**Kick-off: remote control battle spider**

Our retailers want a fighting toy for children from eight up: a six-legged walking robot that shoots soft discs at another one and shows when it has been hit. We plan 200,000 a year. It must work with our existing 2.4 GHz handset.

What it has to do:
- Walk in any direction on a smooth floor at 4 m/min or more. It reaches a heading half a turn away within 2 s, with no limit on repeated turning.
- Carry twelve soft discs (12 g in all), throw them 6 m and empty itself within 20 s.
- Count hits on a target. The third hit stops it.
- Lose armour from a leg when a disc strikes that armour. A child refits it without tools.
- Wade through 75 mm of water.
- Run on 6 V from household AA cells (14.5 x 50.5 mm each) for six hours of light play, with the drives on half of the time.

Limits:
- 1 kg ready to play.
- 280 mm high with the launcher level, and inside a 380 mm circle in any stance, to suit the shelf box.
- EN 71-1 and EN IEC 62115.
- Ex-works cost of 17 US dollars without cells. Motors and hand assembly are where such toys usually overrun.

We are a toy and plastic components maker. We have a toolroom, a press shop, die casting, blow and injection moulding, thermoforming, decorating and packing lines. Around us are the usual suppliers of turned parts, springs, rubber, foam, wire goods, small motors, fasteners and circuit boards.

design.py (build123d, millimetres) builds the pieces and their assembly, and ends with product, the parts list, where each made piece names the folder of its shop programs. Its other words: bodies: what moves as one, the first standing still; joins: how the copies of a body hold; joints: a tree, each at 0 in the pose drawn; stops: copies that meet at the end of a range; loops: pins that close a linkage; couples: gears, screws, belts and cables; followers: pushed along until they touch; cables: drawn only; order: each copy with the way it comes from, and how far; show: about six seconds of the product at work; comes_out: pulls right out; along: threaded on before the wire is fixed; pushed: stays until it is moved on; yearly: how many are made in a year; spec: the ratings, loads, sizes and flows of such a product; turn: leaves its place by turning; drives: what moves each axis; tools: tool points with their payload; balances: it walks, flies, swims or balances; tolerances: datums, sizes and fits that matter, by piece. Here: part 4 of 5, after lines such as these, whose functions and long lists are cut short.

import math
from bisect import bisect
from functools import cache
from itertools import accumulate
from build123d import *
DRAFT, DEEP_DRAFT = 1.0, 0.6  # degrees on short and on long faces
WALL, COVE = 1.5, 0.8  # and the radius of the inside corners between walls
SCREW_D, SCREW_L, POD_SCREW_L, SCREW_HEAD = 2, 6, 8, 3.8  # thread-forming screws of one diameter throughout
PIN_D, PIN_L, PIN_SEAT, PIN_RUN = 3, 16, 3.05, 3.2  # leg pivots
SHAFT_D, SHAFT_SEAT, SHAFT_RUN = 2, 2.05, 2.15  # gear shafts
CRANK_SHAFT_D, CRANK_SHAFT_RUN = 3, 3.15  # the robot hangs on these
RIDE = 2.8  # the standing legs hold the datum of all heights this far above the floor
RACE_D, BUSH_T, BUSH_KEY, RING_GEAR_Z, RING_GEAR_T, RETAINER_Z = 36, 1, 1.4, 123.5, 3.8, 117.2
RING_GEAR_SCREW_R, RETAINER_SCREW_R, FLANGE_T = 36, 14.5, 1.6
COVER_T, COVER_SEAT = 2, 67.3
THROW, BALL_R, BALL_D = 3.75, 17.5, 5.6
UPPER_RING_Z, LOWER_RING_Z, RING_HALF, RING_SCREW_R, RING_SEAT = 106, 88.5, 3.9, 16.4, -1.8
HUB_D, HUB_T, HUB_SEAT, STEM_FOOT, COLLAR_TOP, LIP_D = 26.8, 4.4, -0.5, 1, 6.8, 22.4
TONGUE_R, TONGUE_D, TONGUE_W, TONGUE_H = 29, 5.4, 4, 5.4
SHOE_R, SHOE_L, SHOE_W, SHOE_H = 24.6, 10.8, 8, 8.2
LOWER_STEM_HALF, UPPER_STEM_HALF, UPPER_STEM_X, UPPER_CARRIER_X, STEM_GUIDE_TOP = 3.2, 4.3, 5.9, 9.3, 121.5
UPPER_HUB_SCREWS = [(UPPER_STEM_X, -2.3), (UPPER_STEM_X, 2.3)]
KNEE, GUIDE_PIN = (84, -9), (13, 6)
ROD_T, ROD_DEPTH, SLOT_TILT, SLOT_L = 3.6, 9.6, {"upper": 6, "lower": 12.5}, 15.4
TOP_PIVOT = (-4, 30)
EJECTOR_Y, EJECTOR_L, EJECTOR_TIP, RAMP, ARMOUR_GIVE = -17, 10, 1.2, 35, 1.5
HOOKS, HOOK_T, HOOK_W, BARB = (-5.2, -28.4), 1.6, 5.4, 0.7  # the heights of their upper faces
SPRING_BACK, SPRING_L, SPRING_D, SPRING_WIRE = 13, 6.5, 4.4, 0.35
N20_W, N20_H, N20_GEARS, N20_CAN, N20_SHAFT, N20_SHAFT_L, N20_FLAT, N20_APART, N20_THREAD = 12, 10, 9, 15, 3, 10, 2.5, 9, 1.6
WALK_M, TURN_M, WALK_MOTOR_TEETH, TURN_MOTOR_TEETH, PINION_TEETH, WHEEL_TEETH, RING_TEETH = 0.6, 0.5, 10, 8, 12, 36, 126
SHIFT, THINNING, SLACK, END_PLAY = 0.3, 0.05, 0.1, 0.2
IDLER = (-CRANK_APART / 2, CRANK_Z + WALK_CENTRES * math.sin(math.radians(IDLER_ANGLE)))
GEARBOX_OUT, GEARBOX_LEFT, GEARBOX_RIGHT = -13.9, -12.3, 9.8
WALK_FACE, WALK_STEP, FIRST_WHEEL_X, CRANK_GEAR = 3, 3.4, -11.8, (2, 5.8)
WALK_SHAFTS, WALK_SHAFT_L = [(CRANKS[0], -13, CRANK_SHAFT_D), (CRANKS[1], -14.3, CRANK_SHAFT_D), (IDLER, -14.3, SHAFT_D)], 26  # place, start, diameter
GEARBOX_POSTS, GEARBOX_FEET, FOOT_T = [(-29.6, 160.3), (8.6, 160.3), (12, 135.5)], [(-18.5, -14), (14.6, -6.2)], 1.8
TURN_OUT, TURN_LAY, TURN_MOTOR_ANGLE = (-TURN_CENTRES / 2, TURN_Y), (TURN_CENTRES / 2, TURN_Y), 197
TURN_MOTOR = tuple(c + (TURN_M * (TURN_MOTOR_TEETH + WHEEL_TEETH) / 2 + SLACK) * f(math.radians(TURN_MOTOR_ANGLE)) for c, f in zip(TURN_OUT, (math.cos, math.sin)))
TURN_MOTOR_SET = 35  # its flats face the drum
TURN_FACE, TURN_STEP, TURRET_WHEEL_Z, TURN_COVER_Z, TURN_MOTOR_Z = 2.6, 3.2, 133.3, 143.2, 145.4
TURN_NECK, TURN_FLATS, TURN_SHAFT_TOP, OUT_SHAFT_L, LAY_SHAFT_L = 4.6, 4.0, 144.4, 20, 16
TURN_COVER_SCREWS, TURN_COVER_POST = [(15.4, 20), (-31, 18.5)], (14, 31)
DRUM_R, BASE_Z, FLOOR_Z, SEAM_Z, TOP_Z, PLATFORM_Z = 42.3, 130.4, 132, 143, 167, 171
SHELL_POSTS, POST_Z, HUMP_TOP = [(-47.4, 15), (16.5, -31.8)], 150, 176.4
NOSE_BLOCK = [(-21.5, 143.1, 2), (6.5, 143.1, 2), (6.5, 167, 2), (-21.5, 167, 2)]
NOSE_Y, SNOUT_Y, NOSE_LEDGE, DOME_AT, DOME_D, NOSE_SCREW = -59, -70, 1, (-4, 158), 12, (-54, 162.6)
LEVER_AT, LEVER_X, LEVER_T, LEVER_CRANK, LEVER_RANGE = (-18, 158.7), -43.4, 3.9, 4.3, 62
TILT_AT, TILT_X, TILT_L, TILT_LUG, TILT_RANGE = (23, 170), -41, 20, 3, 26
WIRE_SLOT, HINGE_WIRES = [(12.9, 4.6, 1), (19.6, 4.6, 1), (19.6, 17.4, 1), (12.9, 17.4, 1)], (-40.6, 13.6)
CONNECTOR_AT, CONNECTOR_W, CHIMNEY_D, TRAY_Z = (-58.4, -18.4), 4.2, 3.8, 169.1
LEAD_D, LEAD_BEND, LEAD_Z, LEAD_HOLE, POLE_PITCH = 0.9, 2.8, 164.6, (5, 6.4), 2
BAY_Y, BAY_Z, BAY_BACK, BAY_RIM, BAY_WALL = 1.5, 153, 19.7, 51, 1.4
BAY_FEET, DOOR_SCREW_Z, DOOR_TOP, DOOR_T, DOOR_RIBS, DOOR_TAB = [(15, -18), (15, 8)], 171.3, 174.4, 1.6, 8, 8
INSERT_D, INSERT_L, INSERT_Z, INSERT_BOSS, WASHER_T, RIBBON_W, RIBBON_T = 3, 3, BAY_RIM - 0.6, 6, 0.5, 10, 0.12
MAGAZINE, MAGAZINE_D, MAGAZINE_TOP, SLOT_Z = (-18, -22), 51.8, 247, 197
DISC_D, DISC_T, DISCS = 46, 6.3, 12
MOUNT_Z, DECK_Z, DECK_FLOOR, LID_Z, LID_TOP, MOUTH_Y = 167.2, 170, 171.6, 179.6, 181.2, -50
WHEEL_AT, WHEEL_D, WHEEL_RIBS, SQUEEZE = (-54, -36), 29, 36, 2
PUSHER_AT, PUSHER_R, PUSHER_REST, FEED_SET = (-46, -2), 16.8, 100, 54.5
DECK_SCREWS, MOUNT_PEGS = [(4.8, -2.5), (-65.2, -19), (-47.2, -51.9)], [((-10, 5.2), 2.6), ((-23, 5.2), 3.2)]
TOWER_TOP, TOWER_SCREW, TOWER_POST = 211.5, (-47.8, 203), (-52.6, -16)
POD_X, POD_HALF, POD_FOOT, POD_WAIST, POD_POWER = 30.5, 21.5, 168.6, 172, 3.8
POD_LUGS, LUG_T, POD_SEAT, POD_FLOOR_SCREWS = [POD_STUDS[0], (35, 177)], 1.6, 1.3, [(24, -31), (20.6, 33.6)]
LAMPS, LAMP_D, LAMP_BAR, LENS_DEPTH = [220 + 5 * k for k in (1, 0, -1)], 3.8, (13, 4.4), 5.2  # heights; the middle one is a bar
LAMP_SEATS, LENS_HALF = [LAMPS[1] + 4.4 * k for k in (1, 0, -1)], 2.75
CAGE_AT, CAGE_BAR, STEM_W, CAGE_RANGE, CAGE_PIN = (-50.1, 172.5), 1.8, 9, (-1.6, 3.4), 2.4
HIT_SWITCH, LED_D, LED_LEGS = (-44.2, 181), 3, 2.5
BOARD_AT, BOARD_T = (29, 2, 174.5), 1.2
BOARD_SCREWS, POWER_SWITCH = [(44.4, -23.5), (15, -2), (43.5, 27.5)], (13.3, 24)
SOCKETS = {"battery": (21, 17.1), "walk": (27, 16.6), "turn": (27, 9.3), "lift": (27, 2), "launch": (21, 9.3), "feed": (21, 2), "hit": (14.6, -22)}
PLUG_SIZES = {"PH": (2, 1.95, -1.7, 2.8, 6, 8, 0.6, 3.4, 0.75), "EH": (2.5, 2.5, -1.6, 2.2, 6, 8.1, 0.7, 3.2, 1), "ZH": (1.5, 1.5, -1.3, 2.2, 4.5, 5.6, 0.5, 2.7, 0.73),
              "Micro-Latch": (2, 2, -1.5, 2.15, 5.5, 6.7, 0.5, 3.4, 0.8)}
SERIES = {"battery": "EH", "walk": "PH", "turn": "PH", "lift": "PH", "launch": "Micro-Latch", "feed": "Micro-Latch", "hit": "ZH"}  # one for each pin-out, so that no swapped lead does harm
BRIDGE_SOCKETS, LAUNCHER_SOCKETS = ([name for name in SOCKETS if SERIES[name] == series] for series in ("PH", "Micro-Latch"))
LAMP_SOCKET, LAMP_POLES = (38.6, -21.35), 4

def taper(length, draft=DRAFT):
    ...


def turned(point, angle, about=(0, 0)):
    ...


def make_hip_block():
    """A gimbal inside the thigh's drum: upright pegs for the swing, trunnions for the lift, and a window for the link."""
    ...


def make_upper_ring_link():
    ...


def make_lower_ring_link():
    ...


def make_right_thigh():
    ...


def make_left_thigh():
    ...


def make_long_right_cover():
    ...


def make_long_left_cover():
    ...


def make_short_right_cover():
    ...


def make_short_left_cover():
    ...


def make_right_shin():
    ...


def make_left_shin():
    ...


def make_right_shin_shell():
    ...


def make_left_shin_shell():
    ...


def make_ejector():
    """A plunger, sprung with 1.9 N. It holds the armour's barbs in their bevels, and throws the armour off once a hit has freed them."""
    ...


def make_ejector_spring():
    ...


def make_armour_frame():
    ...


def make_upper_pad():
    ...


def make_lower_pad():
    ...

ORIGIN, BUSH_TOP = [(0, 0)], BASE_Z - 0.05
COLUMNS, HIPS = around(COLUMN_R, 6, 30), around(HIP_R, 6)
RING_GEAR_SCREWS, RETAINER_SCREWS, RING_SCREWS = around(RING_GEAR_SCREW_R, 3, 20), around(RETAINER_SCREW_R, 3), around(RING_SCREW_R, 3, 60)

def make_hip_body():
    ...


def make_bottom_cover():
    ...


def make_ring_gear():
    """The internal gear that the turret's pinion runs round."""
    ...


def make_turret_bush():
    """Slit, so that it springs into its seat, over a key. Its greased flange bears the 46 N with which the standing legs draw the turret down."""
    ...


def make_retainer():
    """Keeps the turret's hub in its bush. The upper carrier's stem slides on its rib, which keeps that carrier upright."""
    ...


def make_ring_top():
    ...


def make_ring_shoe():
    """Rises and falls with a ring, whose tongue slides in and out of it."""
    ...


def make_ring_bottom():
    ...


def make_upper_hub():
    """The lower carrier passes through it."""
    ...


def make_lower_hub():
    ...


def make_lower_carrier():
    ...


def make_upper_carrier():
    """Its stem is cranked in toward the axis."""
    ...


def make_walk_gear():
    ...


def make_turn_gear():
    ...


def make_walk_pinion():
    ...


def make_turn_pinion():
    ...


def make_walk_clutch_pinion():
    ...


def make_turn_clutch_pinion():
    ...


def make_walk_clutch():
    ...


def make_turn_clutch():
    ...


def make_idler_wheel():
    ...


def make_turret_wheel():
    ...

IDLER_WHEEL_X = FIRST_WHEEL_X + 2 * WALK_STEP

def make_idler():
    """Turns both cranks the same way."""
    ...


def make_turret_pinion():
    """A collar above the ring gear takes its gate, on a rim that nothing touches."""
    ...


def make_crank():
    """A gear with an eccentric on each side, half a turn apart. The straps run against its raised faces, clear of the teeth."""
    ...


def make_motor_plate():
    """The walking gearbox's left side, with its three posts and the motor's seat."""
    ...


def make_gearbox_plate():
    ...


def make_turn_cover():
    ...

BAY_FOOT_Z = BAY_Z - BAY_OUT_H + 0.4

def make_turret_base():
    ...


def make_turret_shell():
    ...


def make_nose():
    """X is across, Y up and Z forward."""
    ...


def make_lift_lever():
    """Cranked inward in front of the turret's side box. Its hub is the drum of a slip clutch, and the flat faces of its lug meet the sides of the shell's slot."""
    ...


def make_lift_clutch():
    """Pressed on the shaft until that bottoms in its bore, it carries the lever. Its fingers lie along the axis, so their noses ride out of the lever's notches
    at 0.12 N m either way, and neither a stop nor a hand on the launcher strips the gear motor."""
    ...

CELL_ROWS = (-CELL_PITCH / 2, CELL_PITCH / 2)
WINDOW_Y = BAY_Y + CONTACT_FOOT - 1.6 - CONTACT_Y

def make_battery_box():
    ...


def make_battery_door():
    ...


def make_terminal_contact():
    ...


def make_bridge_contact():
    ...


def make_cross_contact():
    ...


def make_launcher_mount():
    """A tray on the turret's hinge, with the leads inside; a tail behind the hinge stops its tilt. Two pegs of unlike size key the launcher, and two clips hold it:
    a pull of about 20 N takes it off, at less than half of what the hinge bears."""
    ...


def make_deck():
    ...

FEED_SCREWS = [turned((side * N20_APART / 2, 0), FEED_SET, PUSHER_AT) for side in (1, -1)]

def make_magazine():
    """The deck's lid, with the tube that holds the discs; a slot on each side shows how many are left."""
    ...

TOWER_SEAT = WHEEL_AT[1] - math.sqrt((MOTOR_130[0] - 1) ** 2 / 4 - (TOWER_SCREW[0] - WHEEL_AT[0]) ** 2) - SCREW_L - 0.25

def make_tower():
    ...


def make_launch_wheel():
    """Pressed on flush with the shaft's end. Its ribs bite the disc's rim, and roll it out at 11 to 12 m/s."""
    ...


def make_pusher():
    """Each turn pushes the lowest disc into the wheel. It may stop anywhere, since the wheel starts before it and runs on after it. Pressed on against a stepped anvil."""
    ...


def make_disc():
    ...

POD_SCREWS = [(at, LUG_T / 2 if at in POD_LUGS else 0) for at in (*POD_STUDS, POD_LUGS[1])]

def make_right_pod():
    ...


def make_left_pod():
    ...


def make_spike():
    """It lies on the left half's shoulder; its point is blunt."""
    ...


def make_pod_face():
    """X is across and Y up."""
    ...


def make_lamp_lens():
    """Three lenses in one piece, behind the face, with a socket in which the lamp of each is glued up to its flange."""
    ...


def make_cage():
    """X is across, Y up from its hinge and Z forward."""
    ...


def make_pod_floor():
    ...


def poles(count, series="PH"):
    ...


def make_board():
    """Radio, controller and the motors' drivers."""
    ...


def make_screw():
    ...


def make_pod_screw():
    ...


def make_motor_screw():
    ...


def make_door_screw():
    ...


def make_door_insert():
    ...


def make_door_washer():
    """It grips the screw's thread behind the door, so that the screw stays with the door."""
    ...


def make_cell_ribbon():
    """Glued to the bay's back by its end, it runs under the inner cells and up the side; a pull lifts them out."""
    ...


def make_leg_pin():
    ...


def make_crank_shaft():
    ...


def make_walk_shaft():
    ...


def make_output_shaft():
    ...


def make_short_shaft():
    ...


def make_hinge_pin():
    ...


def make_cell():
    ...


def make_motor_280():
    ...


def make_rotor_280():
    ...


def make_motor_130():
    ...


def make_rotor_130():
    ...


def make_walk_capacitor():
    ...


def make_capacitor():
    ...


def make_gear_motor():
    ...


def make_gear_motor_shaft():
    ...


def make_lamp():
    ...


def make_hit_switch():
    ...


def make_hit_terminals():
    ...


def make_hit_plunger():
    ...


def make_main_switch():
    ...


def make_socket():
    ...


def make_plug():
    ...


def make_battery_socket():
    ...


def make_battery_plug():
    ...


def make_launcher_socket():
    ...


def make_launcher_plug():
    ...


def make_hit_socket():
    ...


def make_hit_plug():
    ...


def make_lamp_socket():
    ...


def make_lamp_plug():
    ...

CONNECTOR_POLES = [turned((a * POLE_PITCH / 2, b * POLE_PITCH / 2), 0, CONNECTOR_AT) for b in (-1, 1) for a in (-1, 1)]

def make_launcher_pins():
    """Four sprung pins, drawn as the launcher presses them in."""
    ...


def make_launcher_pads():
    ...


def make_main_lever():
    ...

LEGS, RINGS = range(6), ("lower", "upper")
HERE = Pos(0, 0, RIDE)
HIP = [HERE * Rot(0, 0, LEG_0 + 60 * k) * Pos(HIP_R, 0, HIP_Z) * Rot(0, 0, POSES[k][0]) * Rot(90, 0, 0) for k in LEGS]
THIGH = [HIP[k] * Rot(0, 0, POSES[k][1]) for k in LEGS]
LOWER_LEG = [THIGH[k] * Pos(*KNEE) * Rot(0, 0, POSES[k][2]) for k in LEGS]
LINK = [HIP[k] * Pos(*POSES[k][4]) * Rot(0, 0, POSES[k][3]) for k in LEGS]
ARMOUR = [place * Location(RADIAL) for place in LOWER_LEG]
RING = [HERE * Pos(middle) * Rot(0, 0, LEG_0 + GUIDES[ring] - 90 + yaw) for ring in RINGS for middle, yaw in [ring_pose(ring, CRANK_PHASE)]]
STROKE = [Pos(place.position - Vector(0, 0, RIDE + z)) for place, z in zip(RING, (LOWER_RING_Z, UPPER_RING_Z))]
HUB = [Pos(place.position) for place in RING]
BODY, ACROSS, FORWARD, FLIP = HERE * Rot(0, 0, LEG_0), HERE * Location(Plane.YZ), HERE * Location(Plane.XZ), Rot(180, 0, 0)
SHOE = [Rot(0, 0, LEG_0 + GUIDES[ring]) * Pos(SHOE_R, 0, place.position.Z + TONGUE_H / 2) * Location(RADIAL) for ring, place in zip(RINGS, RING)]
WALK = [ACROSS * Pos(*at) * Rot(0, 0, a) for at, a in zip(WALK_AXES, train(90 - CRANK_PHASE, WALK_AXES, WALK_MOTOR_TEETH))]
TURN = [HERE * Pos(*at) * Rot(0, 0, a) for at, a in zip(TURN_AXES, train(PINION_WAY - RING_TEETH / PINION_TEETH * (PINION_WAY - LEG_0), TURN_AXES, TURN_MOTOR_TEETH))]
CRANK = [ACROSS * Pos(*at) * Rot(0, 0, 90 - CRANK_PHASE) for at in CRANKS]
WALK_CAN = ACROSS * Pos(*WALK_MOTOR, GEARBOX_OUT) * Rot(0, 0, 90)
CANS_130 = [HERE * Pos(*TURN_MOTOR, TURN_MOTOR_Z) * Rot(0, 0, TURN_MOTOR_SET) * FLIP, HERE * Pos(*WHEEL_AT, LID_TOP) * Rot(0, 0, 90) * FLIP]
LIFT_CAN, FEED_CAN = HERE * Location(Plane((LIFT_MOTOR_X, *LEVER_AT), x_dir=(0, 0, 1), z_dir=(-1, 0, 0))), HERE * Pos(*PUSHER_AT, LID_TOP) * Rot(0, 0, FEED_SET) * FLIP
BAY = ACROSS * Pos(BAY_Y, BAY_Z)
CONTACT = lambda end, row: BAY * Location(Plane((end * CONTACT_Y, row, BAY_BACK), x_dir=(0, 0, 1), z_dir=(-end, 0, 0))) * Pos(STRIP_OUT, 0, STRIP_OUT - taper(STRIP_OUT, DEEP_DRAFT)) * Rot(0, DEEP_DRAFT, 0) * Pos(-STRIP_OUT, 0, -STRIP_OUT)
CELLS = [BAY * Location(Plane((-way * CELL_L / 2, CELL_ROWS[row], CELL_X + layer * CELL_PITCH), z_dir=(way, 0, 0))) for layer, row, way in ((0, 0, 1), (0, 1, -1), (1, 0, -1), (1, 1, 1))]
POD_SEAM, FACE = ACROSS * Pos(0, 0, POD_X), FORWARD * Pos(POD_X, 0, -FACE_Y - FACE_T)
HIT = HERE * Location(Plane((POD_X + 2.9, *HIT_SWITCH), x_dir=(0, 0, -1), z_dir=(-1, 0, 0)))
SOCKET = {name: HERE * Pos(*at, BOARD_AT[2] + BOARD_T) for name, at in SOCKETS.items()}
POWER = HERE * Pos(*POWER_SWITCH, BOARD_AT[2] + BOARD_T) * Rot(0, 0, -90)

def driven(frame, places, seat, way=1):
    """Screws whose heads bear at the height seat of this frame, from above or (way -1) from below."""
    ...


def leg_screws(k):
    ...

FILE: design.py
SCREWS = {
    "bottom cover": driven(BODY, COLUMNS, COVER_SEAT, -1),
    "ring gear": driven(BODY, RING_GEAR_SCREWS, RING_GEAR_Z + FLANGE_T),
    "lower ring": driven(RING[0], RING_SCREWS, RING_SEAT, -1),
    "upper ring": driven(RING[1], RING_SCREWS, RING_SEAT, -1),
    "lower hub": driven(HUB[0], ORIGIN, HUB_SEAT, -1),
    "upper hub": driven(HUB[1], UPPER_HUB_SCREWS, HUB_SEAT, -1),
    "retainer": driven(HERE, RETAINER_SCREWS, RETAINER_Z, -1),
    "gearbox": driven(ACROSS, GEARBOX_POSTS, GEARBOX_RIGHT + FLANGE_T),
    "gearbox feet": driven(HERE, GEARBOX_FEET, FLOOR_Z + FOOT_T),
    "turn cover": driven(HERE, TURN_COVER_SCREWS, TURN_COVER_Z + FOOT_T),
    "battery box": driven(HERE, BAY_FEET, BAY_FOOT_Z + FOOT_T - 0.03),
    "shell": driven(HERE, [*SHELL_POSTS, TURN_COVER_POST], POST_Z + WALL),
    "pod floor": driven(HERE, POD_FLOOR_SCREWS, TOP_Z + WALL),
    "board": driven(HERE, BOARD_SCREWS, BOARD_AT[2] + BOARD_T),
    "deck": driven(HERE, DECK_SCREWS, LID_TOP),
    "tower": driven(HERE, [TOWER_POST], LID_Z, -1),
    "tower front": driven(FORWARD, [TOWER_SCREW], -TOWER_SEAT),
    **{name: places for k in LEGS for name, places in leg_screws(k).items()},
}

if __name__ == "__main__":
    hip_body, bottom_cover, ring_gear, retainer = make_hip_body(), make_bottom_cover(), make_ring_gear(), make_retainer()
    ring_top, ring_bottom, ring_shoe, lower_hub, upper_hub = make_ring_top(), make_ring_bottom(), make_ring_shoe(), make_lower_hub(), make_upper_hub()
    lower_carrier, upper_carrier, crank, idler = make_lower_carrier(), make_upper_carrier(), make_crank(), make_idler()
    hip_block, lower_ring_link, upper_ring_link = make_hip_block(), make_lower_ring_link(), make_upper_ring_link()
    right_thigh, left_thigh, right_shin, left_shin = make_right_thigh(), make_left_thigh(), make_right_shin(), make_left_shin()
    long_right_cover, long_left_cover, short_right_cover, short_left_cover = make_long_right_cover(), make_long_left_cover(), make_short_right_cover(), make_short_left_cover()
    right_shin_shell, left_shin_shell, ejector, ejector_spring = make_right_shin_shell(), make_left_shin_shell(), make_ejector(), make_ejector_spring()
    armour_frame, upper_pad, lower_pad = make_armour_frame(), make_upper_pad(), make_lower_pad()
    motor_plate, gearbox_plate, walk_clutch, walk_gear, walk_pinion = make_motor_plate(), make_gearbox_plate(), make_walk_clutch(), make_walk_gear(), make_walk_pinion()
    turn_cover, turret_pinion, turn_clutch, turn_gear, turn_pinion = make_turn_cover(), make_turret_pinion(), make_turn_clutch(), make_turn_gear(), make_turn_pinion()
    turret_base, turret_shell, nose, lift_lever = make_turret_base(), make_turret_shell(), make_nose(), make_lift_lever()
    battery_box, battery_door = make_battery_box(), make_battery_door()
    terminal_contact, bridge_contact, cross_contact = make_terminal_contact(), make_bridge_contact(), make_cross_contact()
    launcher_mount, deck, magazine, tower = make_launcher_mount(), make_deck(), make_magazine(), make_tower()
    launch_wheel, pusher, disc = make_launch_wheel(), make_pusher(), make_disc()
    pod_floor, right_pod, left_pod, pod_face, cage, board = make_pod_floor(), make_right_pod(), make_left_pod(), make_pod_face(), make_cage(), make_board()
    screw, leg_pin, walk_shaft, output_shaft, short_shaft, cell = make_screw(), make_leg_pin(), make_walk_shaft(), make_output_shaft(), make_short_shaft(), make_cell()
    motor_280, rotor_280, motor_130, rotor_130 = make_motor_280(), make_rotor_280(), make_motor_130(), make_rotor_130()
    gear_motor, gear_motor_shaft = make_gear_motor(), make_gear_motor_shaft()
    hit_switch, hit_plunger, hit_terminals, main_switch, main_lever = make_hit_switch(), make_hit_plunger(), make_hit_terminals(), make_main_switch(), make_main_lever()
    socket, plug, pod_screw, hinge_pin, turret_bush = make_socket(), make_plug(), make_pod_screw(), make_hinge_pin(), make_turret_bush()
    idler_wheel, walk_clutch_pinion, turret_wheel, turn_clutch_pinion = make_idler_wheel(), make_walk_clutch_pinion(), make_turret_wheel(), make_turn_clutch_pinion()
    walk_capacitor, capacitor, launcher_pins, launcher_pads = make_walk_capacitor(), make_capacitor(), make_launcher_pins(), make_launcher_pads()

    crank_shaft, lift_clutch, motor_screw, cell_ribbon = make_crank_shaft(), make_lift_clutch(), make_motor_screw(), make_cell_ribbon()
    door_screw, door_insert, door_washer = make_door_screw(), make_door_insert(), make_door_washer()
    spike, lamp_lens, lamp, lamp_socket, lamp_plug = make_spike(), make_lamp_lens(), make_lamp(), make_lamp_socket(), make_lamp_plug()
    battery_socket, battery_plug, hit_socket, hit_plug = make_battery_socket(), make_battery_plug(), make_hit_socket(), make_hit_plug()
    launcher_socket, launcher_plug = make_launcher_socket(), make_launcher_plug()
    assembly = Compound(children=[
        BODY * hip_body,  # Hip body-1
        BODY * bottom_cover,  # Bottom cover-1
        BODY * ring_gear,  # Ring gear-1
        BODY * turret_bush,  # Turret bush-1
        *[place * ring_top for place in RING],  # Ring top
        *[place * ring_bottom for place in RING],  # Ring bottom
        *[place * ring_shoe for place in SHOE],  # Ring shoe
        HUB[0] * lower_hub,  # Lower hub-1
        HUB[1] * upper_hub,  # Upper hub-1
        STROKE[0] * ACROSS * lower_carrier,  # Lower carrier-1
        STROKE[1] * ACROSS * Pos(0, 0, UPPER_CARRIER_X) * upper_carrier,  # Upper carrier-1
        *[place * Rot(0, 90, 0) * hip_block for place in HIP],  # Hip block
        *[place * lower_ring_link for place in LINK[0::2]],  # Lower ring link
        *[place * upper_ring_link for place in LINK[1::2]],  # Upper ring link
        *[place * right_thigh for place in THIGH],  # Right thigh
        *[place * left_thigh for place in THIGH],  # Left thigh
        *[place * long_right_cover for place in THIGH[0::2]],  # Long right cover
        *[place * long_left_cover for place in THIGH[0::2]],  # Long left cover
        *[place * short_right_cover for place in THIGH[1::2]],  # Short right cover
        *[place * short_left_cover for place in THIGH[1::2]],  # Short left cover
        *[place * right_shin for place in LOWER_LEG],  # Right shin
        *[place * left_shin for place in LOWER_LEG],  # Left shin
        *[place * right_shin_shell for place in LOWER_LEG],  # Right shin shell
        *[place * left_shin_shell for place in LOWER_LEG],  # Left shin shell
        *[place * Pos(*at, -PIN_L / 2) * leg_pin for k in LEGS for place, at in ((THIGH[k], GUIDE_PIN), (LOWER_LEG[k], (0, 0)), (LOWER_LEG[k], TOP_PIVOT))],  # Leg pin
        *[place * Pos(EJECTOR_Y, 0, SPRING_BACK + SPRING_L) * ejector for place in ARMOUR],  # Ejector
        *[place * Pos(EJECTOR_Y, 0, SPRING_BACK) * ejector_spring for place in ARMOUR],  # Ejector spring
        *[place * armour_frame for place in ARMOUR],  # Armour frame
        *[place * upper_pad for place in ARMOUR],  # Upper pad
        *[place * lower_pad for place in ARMOUR],  # Lower pad
        HERE * turret_base,  # Turret base-1
        HERE * Pos(0, 0, RETAINER_Z) * retainer,  # Retainer-1
        ACROSS * motor_plate,  # Motor plate-1
        ACROSS * gearbox_plate,  # Gearbox plate-1
        *[ACROSS * Pos(*at, start) * crank_shaft for at, start, _ in WALK_SHAFTS[:2]],  # Crank shaft
        ACROSS * Pos(*IDLER, WALK_SHAFTS[2][1]) * walk_shaft,  # Walk shaft-1
        *[place * crank for place in CRANK],  # Crank
        WALK[1] * idler,  # Idler-1
        WALK[1] * Pos(0, 0, IDLER_WHEEL_X) * idler_wheel,  # Idler wheel-1
        WALK[2] * Pos(0, 0, FIRST_WHEEL_X + WALK_STEP) * walk_gear,  # Walk gear-1
        WALK[3] * Pos(0, 0, FIRST_WHEEL_X) * walk_clutch_pinion,  # Walk clutch pinion-1
        WALK[3] * Pos(0, 0, FIRST_WHEEL_X) * walk_clutch,  # Walk clutch-1
        WALK[4] * Pos(0, 0, FIRST_WHEEL_X) * walk_pinion,  # Walk pinion-1
        WALK_CAN * motor_280,  # Walk motor-1
        WALK_CAN * rotor_280,  # Walk rotor-1
        WALK_CAN * walk_capacitor,  # Walk capacitor-1
        TURN[0] * turret_pinion,  # Turret pinion-1
        TURN[0] * Pos(0, 0, TURRET_WHEEL_Z) * turret_wheel,  # Turret wheel-1
        TURN[1] * Pos(0, 0, TURRET_WHEEL_Z + TURN_STEP + TURN_FACE) * FLIP * turn_clutch_pinion,  # Turn clutch pinion-1
        TURN[1] * Pos(0, 0, TURRET_WHEEL_Z + TURN_STEP + TURN_FACE) * FLIP * turn_clutch,  # Turn clutch-1
        TURN[2] * Pos(0, 0, TURRET_WHEEL_Z + 2 * TURN_STEP + TURN_FACE) * FLIP * turn_gear,  # Turn gear-1
        TURN[3] * Pos(0, 0, TURN_COVER_Z - END_PLAY) * FLIP * turn_pinion,  # Turn pinion-1
        HERE * Pos(*TURN_OUT, TURN_SHAFT_TOP - OUT_SHAFT_L) * output_shaft,  # Output shaft-1
        HERE * Pos(*TURN_LAY, TURN_SHAFT_TOP - LAY_SHAFT_L) * short_shaft,  # Short shaft-1
        ACROSS * Pos(*TILT_AT, TILT_X - TILT_L / 2) * hinge_pin,  # Hinge pin-1
        HERE * turn_cover,  # Turn cover-1
        CANS_130[0] * motor_130,  # Turn motor-1
        CANS_130[0] * rotor_130,  # Turn rotor-1
        CANS_130[1] * motor_130,  # Launch motor-1
        CANS_130[1] * rotor_130,  # Launch rotor-1
        *[place * capacitor for place in CANS_130],  # Capacitor
        LIFT_CAN * gear_motor,  # Lift motor-1
        LIFT_CAN * gear_motor_shaft,  # Lift shaft-1
        ACROSS * Pos(*LEVER_AT, LEVER_X) * lift_lever,  # Lift lever-1
        ACROSS * Pos(*LEVER_AT, LEVER_X) * lift_clutch,  # Lift clutch-1
        BAY * battery_box,  # Battery box-1
        *[CONTACT(-1, row) * terminal_contact for row in CELL_ROWS],  # Terminal contact
        *[CONTACT(1, row) * bridge_contact for row in CELL_ROWS],  # Bridge contact
        CONTACT(-1, 0) * cross_contact,  # Cross contact-1
        *[place * cell for place in CELLS],  # Cell
        BAY * cell_ribbon,  # Cell ribbon-1
        BAY * battery_door,  # Battery door-1
        BAY * Pos(0, DOOR_SCREW_Z - BAY_Z, INSERT_Z) * door_insert,  # Door insert-1
        BAY * Pos(0, DOOR_SCREW_Z - BAY_Z, INSERT_Z + 0.05) * door_washer,  # Door washer-1
        BAY * Pos(0, DOOR_SCREW_Z - BAY_Z, BAY_RIM + DOOR_T) * door_screw,  # Door screw-1
        HERE * turret_shell,  # Turret shell-1
        FORWARD * nose,  # Nose-1
        ACROSS * Pos(*NOSE_SCREW, NOSE_BLOCK[1][0] - taper(NOSE_SCREW[0] + 32, DEEP_DRAFT)) * screw,  # Nose screw-1
        HERE * pod_floor,  # Pod floor-1
        HERE * Pos(BOARD_AT) * board,  # Board-1
        *[SOCKET[name] * socket for name in BRIDGE_SOCKETS],  # Socket
        *[SOCKET[name] * plug for name in BRIDGE_SOCKETS],  # Plug
        *[SOCKET[name] * launcher_socket for name in LAUNCHER_SOCKETS],  # Launcher socket
        *[SOCKET[name] * launcher_plug for name in LAUNCHER_SOCKETS],  # Launcher plug
        SOCKET["battery"] * battery_socket,  # Battery socket-1
        SOCKET["battery"] * battery_plug,  # Battery plug-1
        SOCKET["hit"] * hit_socket,  # Hit socket-1
        SOCKET["hit"] * hit_plug,  # Hit plug-1
        HERE * Pos(*LAMP_SOCKET, BOARD_AT[2] + BOARD_T) * lamp_socket,  # Lamp socket-1
        HERE * Pos(*LAMP_SOCKET, BOARD_AT[2] + BOARD_T) * lamp_plug,  # Lamp plug-1
        POWER * main_switch,  # Main switch-1
        POWER * main_lever,  # Main switch lever-1
        POD_SEAM * left_pod,  # Left pod-1
        POD_SEAM * right_pod,  # Right pod-1
        *[POD_SEAM * Pos(*at, end + POD_SEAT) * pod_screw for at, end in POD_SCREWS],  # Pod screw
        POD_SEAM * spike,  # Spike-1
        FACE * pod_face,  # Pod face-1
        FACE * lamp_lens,  # Lamp lens-1
        *[FACE * Pos(0, z, -LENS_DEPTH - 1) * lamp for z in LAMP_SEATS],  # Lamp
        FORWARD * Pos(POD_X, CAGE_AT[1], -CAGE_AT[0]) * cage,  # Cage-1
        HIT * hit_switch,  # Hit switch-1
        HIT * hit_plunger,  # Hit plunger-1
        HIT * hit_terminals,  # Hit terminals-1
        HERE * launcher_mount,  # Launcher mount-1
        HERE * launcher_pins,  # Launcher pins-1
        HERE * deck,  # Deck-1
        HERE * launcher_pads,  # Launcher pads-1
        HERE * magazine,  # Magazine-1
        HERE * tower,  # Tower-1
        HERE * Pos(*WHEEL_AT, DECK_FLOOR + 0.6) * launch_wheel,  # Launch wheel-1
        FEED_CAN * gear_motor,  # Feed motor-1
        *[place * motor_screw for place in driven(HERE, FEED_SCREWS, LID_Z, -1)],  # Motor screw
        HERE * Pos(*PUSHER_AT, LID_TOP) * Rot(0, 0, PUSHER_REST + 180) * FLIP * gear_motor_shaft,  # Feed shaft-1
        HERE * Pos(*PUSHER_AT, DECK_FLOOR + 0.4) * Rot(0, 0, PUSHER_REST) * pusher,  # Pusher-1
        *[HERE * Pos(*MAGAZINE, DECK_FLOOR + (k + 0.5) * DISC_T) * disc for k in range(DISCS)],  # Disc
        *[place * screw for places in SCREWS.values() for place in places],  # Screw
    ])

# ---------------------------------------------------------------- the product

X, Y, Z = [1, 0, 0], [0, 1, 0], [0, 0, 1]
BLACK, RED, WHITE = "black plastic", "#d21f2c plastic", "white plastic"
NUMBERS = dict(zip(SCREWS, accumulate((len(places) for places in SCREWS.values()), initial=1)))


def point(place, *at):
    return [round(v, 12) for v in (place * Pos(*at)).position]


def way(place, *along):
    return [round(v, 12) for v in (place * Pos(*along)).position - place.position]


def screws(*groups):
    return [f"Screw-{NUMBERS[group] + k}" for group in groups for k in range(len(SCREWS[group]))]


def copies(name, count):
    return [f"{name}-{k + 1}" for k in range(count)]


def made(material, finish, *names, **flags):
    return {name: {"folder": name.lower().replace(" ", "_"), "material": material, "finish": finish, **flags} for name in names}


def unit(bought, *parts):
    return {name: {"bought": bought, "material": material, "finish": finish, "grams": grams, **dict(*more)} for name, material, finish, grams, *more in parts}


def hinge(name, on, moves, place, at=(0, 0, 0), axis=(0, 0, 1), **more):
    return {"name": name, "type": "hinge", "on": on, "moves": moves, "at": point(place, *at), "axis": way(place, *axis), **more}


def put(what, direction=Z, travel=40):
    return {"put": [what] if isinstance(what, str) else what, "from": list(direction), "travel": travel}


def drive_in(group, travel=30):
    return put(screws(group), way(SCREWS[group][0], 0, 0, 1), travel)


def group(name, first, *steps):
    return {"group": name, "steps": [{"put": [first] if isinstance(first, str) else first}, *steps]}


def leg_copy(k, name):
    """The copy of this piece on leg k; covers and links differ between the two rings."""
    if "cover" in name:
        return f"{('Long', 'Short')[k % 2]} {name}-{k // 2 + 1}"
    return f"{RINGS[k % 2].title()} ring link-{k // 2 + 1}" if name == "link" else f"{name}-{k + 1}"


def leg_bodies(k):
    of = lambda *names: [leg_copy(k, name) for name in names]
    return {
        f"hip {k + 1}": of("Hip block"),
        f"thigh {k + 1}": of("Right thigh", "Left thigh", "right cover", "left cover") + [f"Leg pin-{3 * k + 1}"] + screws(f"thigh {k}", f"right cover {k}", f"left cover {k}"),
        f"shin {k + 1}": of("Right shin", "Left shin", "Right shin shell", "Left shin shell", "Ejector", "Ejector spring", "Armour frame", "Upper pad", "Lower pad")
        + [f"Leg pin-{3 * k + 2}", f"Leg pin-{3 * k + 3}"] + screws(f"shin {k}", f"right shell {k}", f"left shell {k}"),
        f"link {k + 1}": of("link"),
    }


def leg_joints(k):
    n = k + 1
    return [hinge(f"swing {n}", "frame", f"hip {n}", HIP[k], axis=Y), hinge(f"lift {n}", f"hip {n}", f"thigh {n}", HIP[k]),
            hinge(f"knee {n}", f"thigh {n}", f"shin {n}", LOWER_LEG[k]), hinge(f"link {n}", f"shin {n}", f"link {n}", LOWER_LEG[k], TOP_PIVOT)]


def leg_loops(k):
    n, ring = k + 1, RINGS[k % 2]
    return [{"between": [f"link {n}", f"thigh {n}"], "type": "slot", "at": point(THIGH[k], *GUIDE_PIN), "axis": way(HIP[k], *Z), "along": way(LINK[k], *turned((1, 0), SLOT_TILT[ring]))},
            {"between": [f"link {n}", f"{ring} ring"], "type": "ball", "at": point(LINK[k], 0, 0)}]


def leg_steps(k):
    """A leg is stacked from its left side up."""
    of, right, left = lambda name: leg_copy(k, name), way(HIP[k], 0, 0, 1), way(HIP[k], 0, 0, -1)
    return [
        group(f"link {k + 1}", of("link"), put(of("Hip block"), way(THIGH[k], 1, 0.2), 95)),
        group(f"ejector {k + 1}", of("Ejector"), put(of("Ejector spring"), way(LOWER_LEG[k], -1, 0), 12)),
        group(f"leg {k + 1}", of("Left thigh"), put(f"Leg pin-{3 * k + 1}", right), put(f"@link {k + 1}", right), put(of("Right thigh"), right), drive_in(f"thigh {k}"),
              put([f"Leg pin-{3 * k + 2}", f"Leg pin-{3 * k + 3}"], left), put(of("Left shin"), left), put(f"@ejector {k + 1}", right), put(of("Right shin"), right), drive_in(f"shin {k}"),
              put(of("Right shin shell"), right), drive_in(f"right shell {k}"), put(of("Left shin shell"), left), drive_in(f"left shell {k}"),
              put(of("right cover"), right), drive_in(f"right cover {k}"), put(of("left cover"), left), drive_in(f"left cover {k}")),
    ]


def armour_steps(k):
    out = way(LOWER_LEG[k], *X)
    latch = [way(LOWER_LEG[k], -BARB - 0.05, -BARB - 0.05), way(LOWER_LEG[k], 60, 0)]  # pushed on against the ejector, and slid up
    return [group(f"armour {k + 1}", leg_copy(k, "Armour frame"), put(leg_copy(k, "Upper pad"), out), put(leg_copy(k, "Lower pad"), out)),
            {"put": [f"@armour {k + 1}"], "path": latch, "aside": {leg_copy(k, "Ejector"): way(LOWER_LEG[k], -0.5, 0)}}]


def ring_steps(n):
    ring, down = RINGS[n], [0, 0, -1]
    return [group(f"{ring} ring", f"Ring top-{n + 1}", put(f"Ring shoe-{n + 1}", way(SHOE[n], *Z), 12)), put(f"@{ring} ring", down, 70), put(f"{ring.title()} hub-1", down, 70), drive_in(f"{ring} hub", 70),
            *(step for k in LEGS[n::2] for step in (*leg_steps(k), put(f"@leg {k + 1}", down, 80))), put(f"Ring bottom-{n + 1}", down, 70), drive_in(f"{ring} ring", 70)]


def lead(colour, *run):
    """A 28 AWG lead through corners, which it takes at its bending radius. A name says on which body the next corners lie; at None it hangs free."""
    body, corners = "turret", []
    for item in run:
        if isinstance(item, tuple):
            corners.append((body, Vector(item) + Vector(0, 0, RIDE)))
        else:
            body = item
    ways = [(b - a).normalized() for (_, a), (_, b) in zip(corners, corners[1:])]
    through = [(*corners[0], ways[0])]
    for (body, at), before, after in zip(corners[1:], ways, ways[1:]):
        leg = LEAD_BEND * math.tan(math.radians(before.get_angle(after)) / 2)
        through += [(body, at - before * leg, before), (body, at + after * leg, after)] if body else []
    through.append((*corners[-1], ways[-1]))
    return {"d": LEAD_D, "finish": f"{colour} PVC", "through": [[body, [round(v, 2) for v in at], [round(v, 3) for v in along]] for body, at, along in through]}


def crimp_height(series):
    return BOARD_AT[2] + BOARD_T + PLUG_SIZES[series][5] - 1


def plugged(socket, pole, top):
    x, y = SOCKETS[socket][0], SOCKETS[socket][1] + poles(2, SERIES[socket])[pole][1]
    return (x, y, top), (x, y, crimp_height(SERIES[socket]))


def risen(x, y, low, top, socket, pole):
    """Up through the slot, and over into a plug."""
    return (x, y, low), (x, y, top), *plugged(socket, pole, top)


def to_pads(pole, height):
    """Down the tower and the deck's chimney."""
    x, y = (c + 0.85 * (p - c) for p, c in zip(CONNECTOR_POLES[pole], CONNECTOR_AT))
    return (x, y, height), (x, y, DECK_FLOOR + 1.5)


def from_pins(place, y, *rest):
    """Along the mount's tray, and in a slack bow beside the hinge into the turret."""
    (x0, y0), (x1, y1) = CONNECTOR_AT, HINGE_WIRES
    down = x1 + 0.55 * place + 0.2, y1 - place + 0.4
    return "launcher", (x0 + place, y0 + CONNECTOR_W / 2, TRAY_Z), (x0 + place, y0 + 8 - 0.3 * place, TRAY_Z), (*down, TRAY_Z), None, (*down, 158), "turret", (-26, y, LEAD_Z), *risen(14.8, y, LEAD_Z, *rest)


def cathode(z):
    return POD_X - LED_LEGS / 2 - 0.6, -8.8, z


def from_lamp(start, across, pole):
    """From a lamp's leg down the pod's neck, and into the plug."""
    x, y = LAMP_SOCKET[0], LAMP_SOCKET[1] + poles(LAMP_POLES)[pole][1]
    return start, (POD_X + across, start[1], 203 - 1.4 * pole), (x, y, 191 - pole), (x, y, crimp_height("PH"))


def beside_turn_motor(along, across, z):
    return *turned((along, across), TURN_MOTOR_SET, TURN_MOTOR), z


WALK_RATIO, TURN_RATIO, RING_RATIO, STAGE = WHEEL_TEETH / WALK_MOTOR_TEETH, WHEEL_TEETH / TURN_MOTOR_TEETH, RING_TEETH / PINION_TEETH, WHEEL_TEETH / PINION_TEETH
N20_THREADS = [{"male": False, "d": N20_THREAD, "pitch": 0.35, "from": [side * N20_APART / 2, 0, 0], "to": [side * N20_APART / 2, 0, -1.5]} for side in (1, -1)]
ALL_SOCKETS, ALL_PLUGS = ([*copies(part.title(), len(BRIDGE_SOCKETS)), *copies(f"Launcher {part}", len(LAUNCHER_SOCKETS)), *(f"{name} {part}-1" for name in ("Battery", "Hit", "Lamp"))]
                          for part in ("socket", "plug"))
LEFT, DOWN, FRONT = [-1, 0, 0], [0, 0, -1], [0, -1, 0]

product = {
    "name": "Six-legged radio-controlled battle robot with disc launcher",
    "yearly": 200000,
    "pieces": {
        **made("ABS", BLACK, "Hip body", "Bottom cover", "Right thigh", "Left thigh", "Right shin", "Left shin", "Upper pad", "Lower pad", "Turret base", "Turret shell", "Nose",
                  "Battery door", "Motor plate", "Gearbox plate", "Turn cover", "Pod floor", "Pod face", "Spike", "Deck", "Magazine", "Tower"),
        **made("ABS", RED, "Long right cover", "Long left cover", "Short right cover", "Short left cover", "Right shin shell", "Left shin shell", "Armour frame", "Right pod", "Left pod"),
        **made("acetal (POM)", BLACK, "Hip block", "Ring top", "Ring bottom", "Ejector", "Launch wheel", "Pusher", "Retainer", "Lift clutch"),
        **made("ABS", BLACK, "Battery box", set=True),
        **made("acetal (POM)", WHITE, "Ring gear", "Turret bush", "Crank", "Idler", "Idler wheel", "Walk gear", "Walk clutch pinion", "Walk clutch", "Walk pinion",
                  "Turret pinion", "Turret wheel", "Turn clutch pinion", "Turn clutch", "Turn gear", "Turn pinion"),
        **made("PA6-GF30", BLACK, "Lower ring link", "Upper ring link", "Lower carrier", "Upper carrier", "Upper hub", "Launcher mount"),
        **made("PA6", BLACK, "Lower hub", "Ring shoe", "Lift lever"),
        **made("PP", BLACK, "Cage"),
        **made("PC", "clear red", "Lamp lens"),
        **made("foam", "#e0321f foam", "Disc"),
        **made("stainless spring steel 301", "nickel", "Terminal contact", "Bridge contact", "Cross contact", flexible=True),
        "Ejector spring": {"folder": "ejector_spring", "material": "stainless steel 304", "finish": "stainless steel"},
        "Board": {"folder": "board", "material": "FR4", "finish": "green"},
        "Screw": {"bought": f"TAPPING {SCREW_D}x{SCREW_L}", "finish": "blackened steel"},
        "Nose screw": {"bought": f"TAPPING {SCREW_D}x{SCREW_L}", "finish": "zinc steel"},
        "Pod screw": {"bought": f"TAPPING {SCREW_D}x{POD_SCREW_L}", "finish": "blackened steel"},
        "Motor screw": {"bought": "ISO7045 M1.6x3", "finish": "zinc steel"},
        "Door screw": {"bought": "ISO7045 M2x5", "finish": "blackened steel"},
        "Door insert": {"bought": f"INSERT M2x{INSERT_L}"},
        **unit(f"retaining washer for an M2 screw, 4 x {WASHER_T}", ("Door washer", "pa66", WHITE, 0.005)),
        **unit(f"woven ribbon {RIBBON_W} mm, cut to 60", ("Cell ribbon", "fabric", "black fabric", 0.05)),
        "Leg pin": {"bought": f"ISO2338 {PIN_D}x{PIN_L}"},
        "Crank shaft": {"bought": f"ISO2338 {CRANK_SHAFT_D}x{WALK_SHAFT_L}"},
        "Walk shaft": {"bought": f"ISO2338 {SHAFT_D}x{WALK_SHAFT_L}"},
        "Output shaft": {"bought": f"ISO2338 {SHAFT_D}x{OUT_SHAFT_L}"},
        "Short shaft": {"bought": f"ISO2338 {SHAFT_D}x{LAY_SHAFT_L}"},
        **unit(f"knurled hinge pin {SHAFT_D} x {TILT_L}", ("Hinge pin", "steel", "zinc steel", 0.49)),
        **unit("ceramic capacitor 100 nF 50 V, legs formed to 16 mm", ("Walk capacitor", "ceramic", "yellow paint", 0.09)),
        **unit("ceramic capacitor 100 nF 50 V, legs formed to 13 mm", ("Capacitor", "ceramic", "yellow paint", 0.09)),
        **unit("spring-pin connector, 2 x 2 poles at 2 mm, 2 A, wired", ("Launcher pins", "pa66", BLACK, 0.1)),
        **unit("target connector, 2 x 2 pads at 2 mm, 2 A, solder tails", ("Launcher pads", "pa66", BLACK, 0.08)),
        "Lamp": {"bought": f"LED {LED_D}", "finish": "clear red"},
        "Cell": {"bought": "CELL AA"},
        **unit("small brushed DC motor 280, 6 V, 9500 rpm, knurled shaft", ("Walk motor", "steel", "zinc steel", 41.5), ("Walk rotor", "steel", "steel", 0.3)),
        **unit("small brushed DC motor 130, 6 V, 12500 rpm, knurled shaft", ("Turn motor", "steel", "zinc steel", 16.6), ("Turn rotor", "steel", "steel", 0.27)),
        **unit("small brushed DC motor 130, 6 V, 18000 rpm, knurled shaft", ("Launch motor", "steel", "zinc steel", 16.6), ("Launch rotor", "steel", "steel", 0.27)),
        **unit("micro metal gear motor N20, 6 V, 15 rpm", ("Lift motor", "steel", "zinc steel", 8.5), ("Lift shaft", "steel", "steel", 1.5)),
        **unit("micro metal gear motor N20, 6 V, 60 rpm", ("Feed motor", "steel", "zinc steel", 8.5, {"threads": N20_THREADS}), ("Feed shaft", "steel", "steel", 1.5)),
        **unit("subminiature microswitch 12.8 x 6.5 x 5.8, 1 A 125 V, PCB", ("Hit switch", "pbt", BLACK, 0.45), ("Hit terminals", "brass", "silver-plated", 0.066), ("Hit plunger", "pbt", "red plastic", 0.01)),
        **unit("wire-to-board connector JST PH, 2 poles, 2 A", ("Socket", "pa66", WHITE, 0.13), ("Plug", "pa66", WHITE, 0.15)),
        **unit("wire-to-board connector JST EH, 2 poles, 3 A", ("Battery socket", "pa66", WHITE, 0.17), ("Battery plug", "pa66", WHITE, 0.18)),
        **unit("wire-to-board connector Molex Micro-Latch, 2 poles at 2 mm, 2 A", ("Launcher socket", "pa66", WHITE, 0.11), ("Launcher plug", "pa66", WHITE, 0.1)),
        **unit("wire-to-board connector JST ZH, 2 poles, 1 A", ("Hit socket", "pa66", WHITE, 0.07), ("Hit plug", "pa66", WHITE, 0.06)),
        **unit("wire-to-board connector JST PH, 4 poles, 2 A", ("Lamp socket", "pa66", WHITE, 0.24), ("Lamp plug", "pa66", WHITE, 0.27)),
        **unit("slide switch SPDT, 8.6 x 4.4, 2 mm travel, lever 4, right angle", ("Main switch", "zinc steel", "zinc steel", 0.37), ("Main switch lever", "pom", BLACK, 0.04)),
    },
    "bodies": {
        "frame": ["Hip body-1", "Bottom cover-1", "Ring gear-1", "Turret bush-1", *screws("bottom cover", "ring gear")],
        "turret": ["Turret base-1", "Retainer-1", "Motor plate-1", "Gearbox plate-1", *copies("Crank shaft", 2), "Walk shaft-1", "Walk motor-1", "Walk capacitor-1", "Output shaft-1", "Short shaft-1", "Hinge pin-1", "Turn cover-1", "Turn motor-1", "Capacitor-1",
                   "Lift motor-1", "Battery box-1", *copies("Terminal contact", 2), *copies("Bridge contact", 2), "Cross contact-1", *copies("Cell", 4), "Cell ribbon-1",
                   "Battery door-1", "Door insert-1", "Door washer-1", "Door screw-1", "Turret shell-1", "Nose-1", "Nose screw-1",
                   "Pod floor-1", "Board-1", *ALL_SOCKETS, *ALL_PLUGS, "Main switch-1", "Left pod-1", "Right pod-1", "Pod face-1", "Hit switch-1", "Hit terminals-1",
                   "Spike-1", "Lamp lens-1", *copies("Lamp", len(LAMPS)),
                   *screws("retainer", "gearbox", "gearbox feet", "turn cover", "battery box", "shell", "pod floor", "board"), *copies("Pod screw", len(POD_SCREWS))],
        "rear crank": ["Crank-1"], "front crank": ["Crank-2"], "idler": ["Idler-1", "Idler wheel-1"], "second walk gear": ["Walk gear-1"],
        "first walk gear": ["Walk clutch pinion-1", "Walk clutch-1"], "walk rotor": ["Walk rotor-1", "Walk pinion-1"],
        "turret pinion": ["Turret pinion-1", "Turret wheel-1"], "second turn gear": ["Turn clutch pinion-1", "Turn clutch-1"], "first turn gear": ["Turn gear-1"], "turn rotor": ["Turn rotor-1", "Turn pinion-1"],
        **{f"{ring} carrier": [f"{ring.title()} carrier-1", f"{ring.title()} hub-1", *screws(f"{ring} hub")] for ring in RINGS},
        **{f"{ring} ring": [f"Ring top-{n + 1}", f"Ring bottom-{n + 1}", *screws(f"{ring} ring")] for n, ring in enumerate(RINGS)},
        **{f"{ring} shoe": [f"Ring shoe-{n + 1}"] for n, ring in enumerate(RINGS)},
        **{name: members for k in LEGS for name, members in leg_bodies(k).items()},
        "lift lever": ["Lift lever-1", "Lift clutch-1", "Lift shaft-1"],
        "launcher": ["Launcher mount-1", "Deck-1", "Magazine-1", "Tower-1", "Launch motor-1", "Capacitor-2", "Feed motor-1", "Launcher pins-1", "Launcher pads-1",
                     *copies("Disc", DISCS)[1:], *copies("Motor screw", 2), *screws("deck", "tower", "tower front")],
        "launch wheel": ["Launch wheel-1", "Launch rotor-1"], "pusher": ["Pusher-1", "Feed shaft-1"], "disc": ["Disc-1"],
        "cage": ["Cage-1"], "hit plunger": ["Hit plunger-1"], "main switch": ["Main switch lever-1"],
    },

    "joins": [
        ["Walk pinion-1", "Walk rotor-1", "press"], ["Turn pinion-1", "Turn rotor-1", "press"], ["Launch wheel-1", "Launch rotor-1", "press"],
        ["Idler wheel-1", "Idler-1", "press"], ["Turret wheel-1", "Turret pinion-1", "press"], ["Lift clutch-1", "Lift shaft-1", "press"], ["Pusher-1", "Feed shaft-1", "press"],
        ["Hinge pin-1", "Turret shell-1", "press"], ["Launcher pins-1", "Launcher mount-1", "glue"], ["Launcher pads-1", "Deck-1", "glue"], ["Deck-1", "Launcher mount-1", "snap"],
        ["Door insert-1", "Battery box-1", "press"], ["Door washer-1", "Door screw-1", "press"], ["Cell ribbon-1", "Battery box-1", "glue"],
        ["Walk capacitor-1", "Walk motor-1", "solder"], ["Capacitor-1", "Turn motor-1", "solder"], ["Capacitor-2", "Launch motor-1", "solder"],
        *([part, "Board-1", "solder"] for part in ("Main switch-1", *ALL_SOCKETS)),
        ["Spike-1", "Left pod-1", "glue"], ["Lamp lens-1", "Pod face-1", "glue"], *([lamp, "Lamp lens-1", "glue"] for lamp in copies("Lamp", len(LAMPS))),
        *(["Battery box-1", contact, "stake"] for contact in (*copies("Terminal contact", 2), *copies("Bridge contact", 2), "Cross contact-1")),
        *([leg_copy(k, pad), leg_copy(k, "Armour frame"), "glue"] for k in LEGS for pad in ("Upper pad", "Lower pad")),
        *([f"Disc-{k + 1}", f"Disc-{k}", "rests"] for k in range(2, DISCS)),
    ],
    "joints": [
        hinge("turret", "frame", "turret", HERE, (0, 0, BASE_Z)),
        hinge("walk", "turret", "rear crank", CRANK[0], (0, 0, 4)),
        hinge("front crank", "turret", "front crank", CRANK[1], (0, 0, 4)),
        *(hinge(name, "turret", name, place, (0, 0, x)) for name, place, x in zip(("idler", "second walk gear", "first walk gear", "walk rotor"), WALK[1:], (2, -6, -9, GEARBOX_OUT))),
        *(hinge(name, "turret", name, place, (0, 0, z)) for name, place, z in zip(("turret pinion", "second turn gear", "first turn gear", "turn rotor"), TURN, (132, 137, 140, TURN_MOTOR_Z))),
        *(hinge(f"{ring} strap", "rear crank", f"{ring} carrier", CRANK[0], at) for ring, at in zip(RINGS, ((THROW, 0, 0), (-THROW, 0, 8)))),
        *(hinge(f"{ring} ring", f"{ring} carrier", f"{ring} ring", place) for ring, place in zip(RINGS, HUB)),
        *({"name": f"{ring} shoe", "type": "slide", "on": "frame", "moves": f"{ring} shoe", "at": point(place, 0, 0, SHOE_L / 2), "axis": Z, "range": [round(RIDE + z - place.position.Z + TONGUE_H / 2 + side * THROW, 2) for side in (-1, 1)]}
          for ring, place, z in zip(RINGS, SHOE, (LOWER_RING_Z, UPPER_RING_Z))),
        *(joint for k in LEGS for joint in leg_joints(k)),
        hinge("aim", "turret", "lift lever", LIFT_CAN, range=[0, LEVER_RANGE]),
        hinge("elevation", "turret", "launcher", HERE, (TILT_X, *TILT_AT), LEFT, range=[0, TILT_RANGE]),
        hinge("launch wheel", "launcher", "launch wheel", CANS_130[1]),
        hinge("feed", "launcher", "pusher", FEED_CAN),
        {"name": "shot", "type": "slide", "on": "launcher", "moves": "disc", "at": point(HERE, *MAGAZINE, DECK_FLOOR), "axis": FRONT, "range": [0, 60], "comes_out": True},
        hinge("cage", "turret", "cage", HERE, (POD_X, *CAGE_AT), LEFT, range=list(CAGE_RANGE), holds_by=["Cage-1", "Hit plunger-1"]),
        {"name": "hit", "type": "slide", "on": "turret", "moves": "hit plunger", "at": point(HIT, -1.5, 5.9, 2.9), "axis": Y, "range": [0, 0.7]},
        {"name": "power", "type": "slide", "on": "turret", "moves": "main switch", "at": point(POWER, 0, 0, 2.2), "axis": way(POWER, *X), "range": [0, 2]},
    ],
    "stops": [
        *({"joint": "aim", "at": at, "between": ["Lift lever-1", "Turret shell-1"]} for at in (0, LEVER_RANGE)),
        {"joint": "elevation", "at": TILT_RANGE, "between": ["Launcher mount-1", "Turret shell-1"]},
    ],
    "loops": [
        *({"between": [f"{ring} carrier", "front crank"], "at": point(CRANK[1], *at), "axis": X} for ring, at in zip(RINGS, ((THROW, 0, 0), (-THROW, 0, 8)))),
        *({"between": [f"{ring} shoe", f"{ring} ring"], "type": "slot", "at": point(RING[n], 0, TONGUE_R, TONGUE_H / 2), "axis": Z, "along": way(SHOE[n], *Z)} for n, ring in enumerate(RINGS)),
        *(loop for k in LEGS for loop in leg_loops(k)),
    ],
    "couples": [
        {"follows": follows, "drive": drive, "ratio": ratio, "between": list(pair)} for follows, drive, ratio, *pair in (
            ("idler", "walk", -STAGE, "Idler-1", "Crank-1"), ("front crank", "idler", -1 / STAGE, "Crank-2", "Idler-1"), ("second walk gear", "idler", -STAGE, "Walk gear-1", "Idler wheel-1"),
            ("first walk gear", "second walk gear", -STAGE, "Walk clutch pinion-1", "Walk gear-1"), ("walk rotor", "first walk gear", -WALK_RATIO, "Walk pinion-1", "Walk clutch-1"),
            ("turret pinion", "turret", -RING_RATIO, "Turret pinion-1", "Ring gear-1"), ("second turn gear", "turret pinion", -STAGE, "Turn clutch pinion-1", "Turret wheel-1"),
            ("first turn gear", "second turn gear", -STAGE, "Turn gear-1", "Turn clutch-1"), ("turn rotor", "first turn gear", -TURN_RATIO, "Turn pinion-1", "Turn gear-1"))
    ],
    "followers": [
        {"joint": "elevation", "between": ["Launcher mount-1", "Lift lever-1"], "toward": -1},
        {"joint": "shot", "between": ["Disc-1", "Pusher-1"], "pushed": True},  # the pusher only feeds it; the wheel then rolls it along the fence and throws it
        {"joint": "hit", "between": ["Hit plunger-1", "Cage-1"], "toward": -1},
    ],
    # Ratings: the motor's torque through its gearing at 70% (walk, 97:1) and 65% (turret, 425:1); the clutches limit the peaks. Speeds are those under load.
    # Walking asks 0.13 N m (root mean square) and 0.27 at most. The turret turns on two thrust faces, the bush's flange (radius 19.6) and a hub in its ring (12.3),
    # both with silicone grease (friction 0.1): 0.15 N m with all 46 N on them.
    "drives": [
        {"joint": "walk", "by": ["Walk motor-1", "Walk rotor-1"], "rated": 0.135, "peak": 0.45, "speed": 490},
        {"joint": "turret", "by": ["Turn motor-1", "Turn rotor-1"], "rated": 0.19, "peak": 0.45, "speed": 135},
        {"joint": "aim", "by": ["Lift motor-1", "Lift shaft-1"], "rated": 0.08, "peak": 0.12, "speed": 60},
        {"joint": "launch wheel", "by": ["Launch motor-1", "Launch rotor-1"], "rated": 0.0007, "peak": 0.0036, "speed": 87000},
        {"joint": "feed", "by": ["Feed motor-1", "Feed shaft-1"], "rated": 0.045, "peak": 0.17, "speed": 300},
    ],
    "tools": [{"on": "Deck-1", "at": point(HERE, *MAGAZINE, DECK_FLOOR), "payload_kg": 0.012}],
    "balances": True,  # in the sense that it walks, and its body rises and sinks on its legs. It has no balance control and needs none: three feet always stand
    # Supply: four AA cells, 6 V, to J1; a 1.5 A resettable fuse and two MOSFETs, which the main switch turns on and which block reversed cells, give the motor rail (0.4 A while it walks, 2 A peak:
    # the controller starts the motors in turn), and a regulator 3.3 V at 40 mA for the radio and controller module. All of it turns with the turret: no slip ring.
    # Each lead pair ends in a keyed plug: JST EH (3 A) for the cells, PH (2 A) on the three bridges, ZH for the hit switch, and Micro-Latch (2 A) on the two low-side switches.
    # Those of the launcher pass its spring-pin connector. The 130 and 280 motors have 100 nF across their terminals.
    # The walking motor (0.4 A mean) and the launcher (0.45 A) each have a resettable fuse that holds 0.75 A (0.58 A in the warm pod) and trips by 1.5 A; 2k2 at the gates holds them off during reset.
    # A stalled walking motor opens its fuse. A jammed launcher may be slow to open its own, so the controller also ends a volley after 16 s, the time of a full magazine.
    # J2 walking motor, 1.3 A peak: bridge of four 4 A MOSFETs. J3 turret motor, 0.5 A, and J4 lift motor, 0.3 A: the two 1 A bridges of a DRV8847.
    # J5 launch motor, 1.3 A peak, and J6 feed motor, 0.3 A: a low-side MOSFET and a diode each. J7 hit switch: an input; the third hit, or loss of the radio, stops all drives.
    # J8 hit lamps, 3 mA: three outputs, each through its resistor, and a common return.
    "cables": [
        lead("black", (BAY_BACK, WINDOW_Y, BAY_Z + CELL_ROWS[0]), (16.8, WINDOW_Y, BAY_Z + CELL_ROWS[0]), *risen(16.8, 11.4, BAY_Z + CELL_ROWS[0], 186.7, "battery", 0)),
        lead("red", (BAY_BACK, WINDOW_Y, BAY_Z + CELL_ROWS[1]), (16.8, WINDOW_Y, BAY_Z + CELL_ROWS[1]), *risen(16.8, 10.2, BAY_Z + CELL_ROWS[1], 188, "battery", 1)),
        lead("red", (-47.3, 1.3, 160.45), (-47.3, 1.3, LEAD_Z), (-47.3, 7, LEAD_Z), *risen(14.8, 6.4, LEAD_Z, 191.7, "walk", 0)),
        lead("black", (-47.8, 2, 144.5), (-49.6, 2, 156), (-49.6, 2, LEAD_Z), (-49.6, 8, LEAD_Z), *risen(14.8, 7.4, LEAD_Z, 192.7, "walk", 1)),
        lead("red", beside_turn_motor(6.85, -0.4, 172.4), beside_turn_motor(12, -1, 172.4), beside_turn_motor(12, -1, LEAD_Z), (7, 14.8, LEAD_Z), *risen(14.8, 14.8, LEAD_Z, 189.7, "turn", 0)),
        lead("black", beside_turn_motor(-6.6, 1, 172.8), beside_turn_motor(-1, 4, 172.8), beside_turn_motor(12.8, 1.6, 172.8), beside_turn_motor(12.8, 1.6, LEAD_Z), (8.4, 16, LEAD_Z), *risen(14.8, 16, LEAD_Z, 190.7, "turn", 1)),
        lead("red", (-16, -18.9, 162.7), (-16, -24.5, 162.7), (15.8, -24.5, 162.7), *risen(15.8, 6.9, 162.7, 187.7, "lift", 0)),
        lead("black", (-16, -18.9, 154.7), (-16, -23.4, 154.7), (-16, -23.4, 161.4), (15.8, -23.4, 161.4), *risen(15.8, 7.9, 161.4, 188.7, "lift", 1)),
        lead("black", "launcher", (-55, -42.6, 208.6), (-58.8, -38, 208.6), *to_pads(0, 208.6)),
        lead("red", "launcher", (-54.4, -29.15, 208.6), *to_pads(1, 208.6)),
        lead("black", "launcher", (-48.45, -5.4, 207.4), (-56.6, -12.4, 207.4), *to_pads(3, 207.4)),
        lead("red", "launcher", (-44.4, 1.8, 207.4), (-48.5, 1.6, 207.4), (-58.8, -11.8, 207.4), *to_pads(2, 207.4)),
        lead("black", *from_pins(0.5, 9.9, 186.7, "launch", 0)),
        lead("red", *from_pins(1.5, 8.9, 187.7, "launch", 1)),
        lead("black", *from_pins(-0.5, 10.9, 189.7, "feed", 0)),
        lead("red", *from_pins(-1.5, 11.9, 190.7, "feed", 1)),
        lead("black", (29.9, -40, 186.1), (24, -40, 186.1), (22, -33, 190.6), *plugged("hit", 0, 187.6)),
        lead("white", (29.9, -40, 181), (21, -40, 181), (20.4, -38, 188), (20, -32, 191), *plugged("hit", 1, 190)),
        *(lead("red", *from_lamp((POD_X + LED_LEGS / 2 + 0.6, -10.8 + k, z), 6 - k, k)) for k, z in enumerate(LAMP_SEATS)),
        *(lead("black", cathode(upper), cathode(lower)) for upper, lower in zip(LAMP_SEATS, LAMP_SEATS[1:])),
        lead("black", *from_lamp(cathode(LAMP_SEATS[-1]), cathode(0)[0] - POD_X, LAMP_POLES - 1)),
    ],
    "order": [
        {"put": ["Hip body-1"]}, put("Ring gear-1"), drive_in("ring gear"), put("Turret bush-1"),
        group("turn clutch", "Turn clutch pinion-1", put("Turn clutch-1")),
        group("turret base", "Turret base-1", put("Turret pinion-1", DOWN), put("Turret wheel-1"), put(["Output shaft-1", "Short shaft-1"]), put("@turn clutch"), put("Turn gear-1"),
              put("Turn cover-1"), drive_in("turn cover")),
        put("@turret base"), put("Retainer-1", DOWN, 70), drive_in("retainer", 70),
        group("turn motor", ["Turn motor-1", "Turn rotor-1"], put("Turn pinion-1", DOWN), put("Capacitor-1")), put("@turn motor"),
        group("walk motor", ["Walk motor-1", "Walk rotor-1"], put("Walk pinion-1", X), put("Walk capacitor-1", LEFT)),
        group("walk clutch", "Walk clutch pinion-1", put("Walk clutch-1", LEFT)),
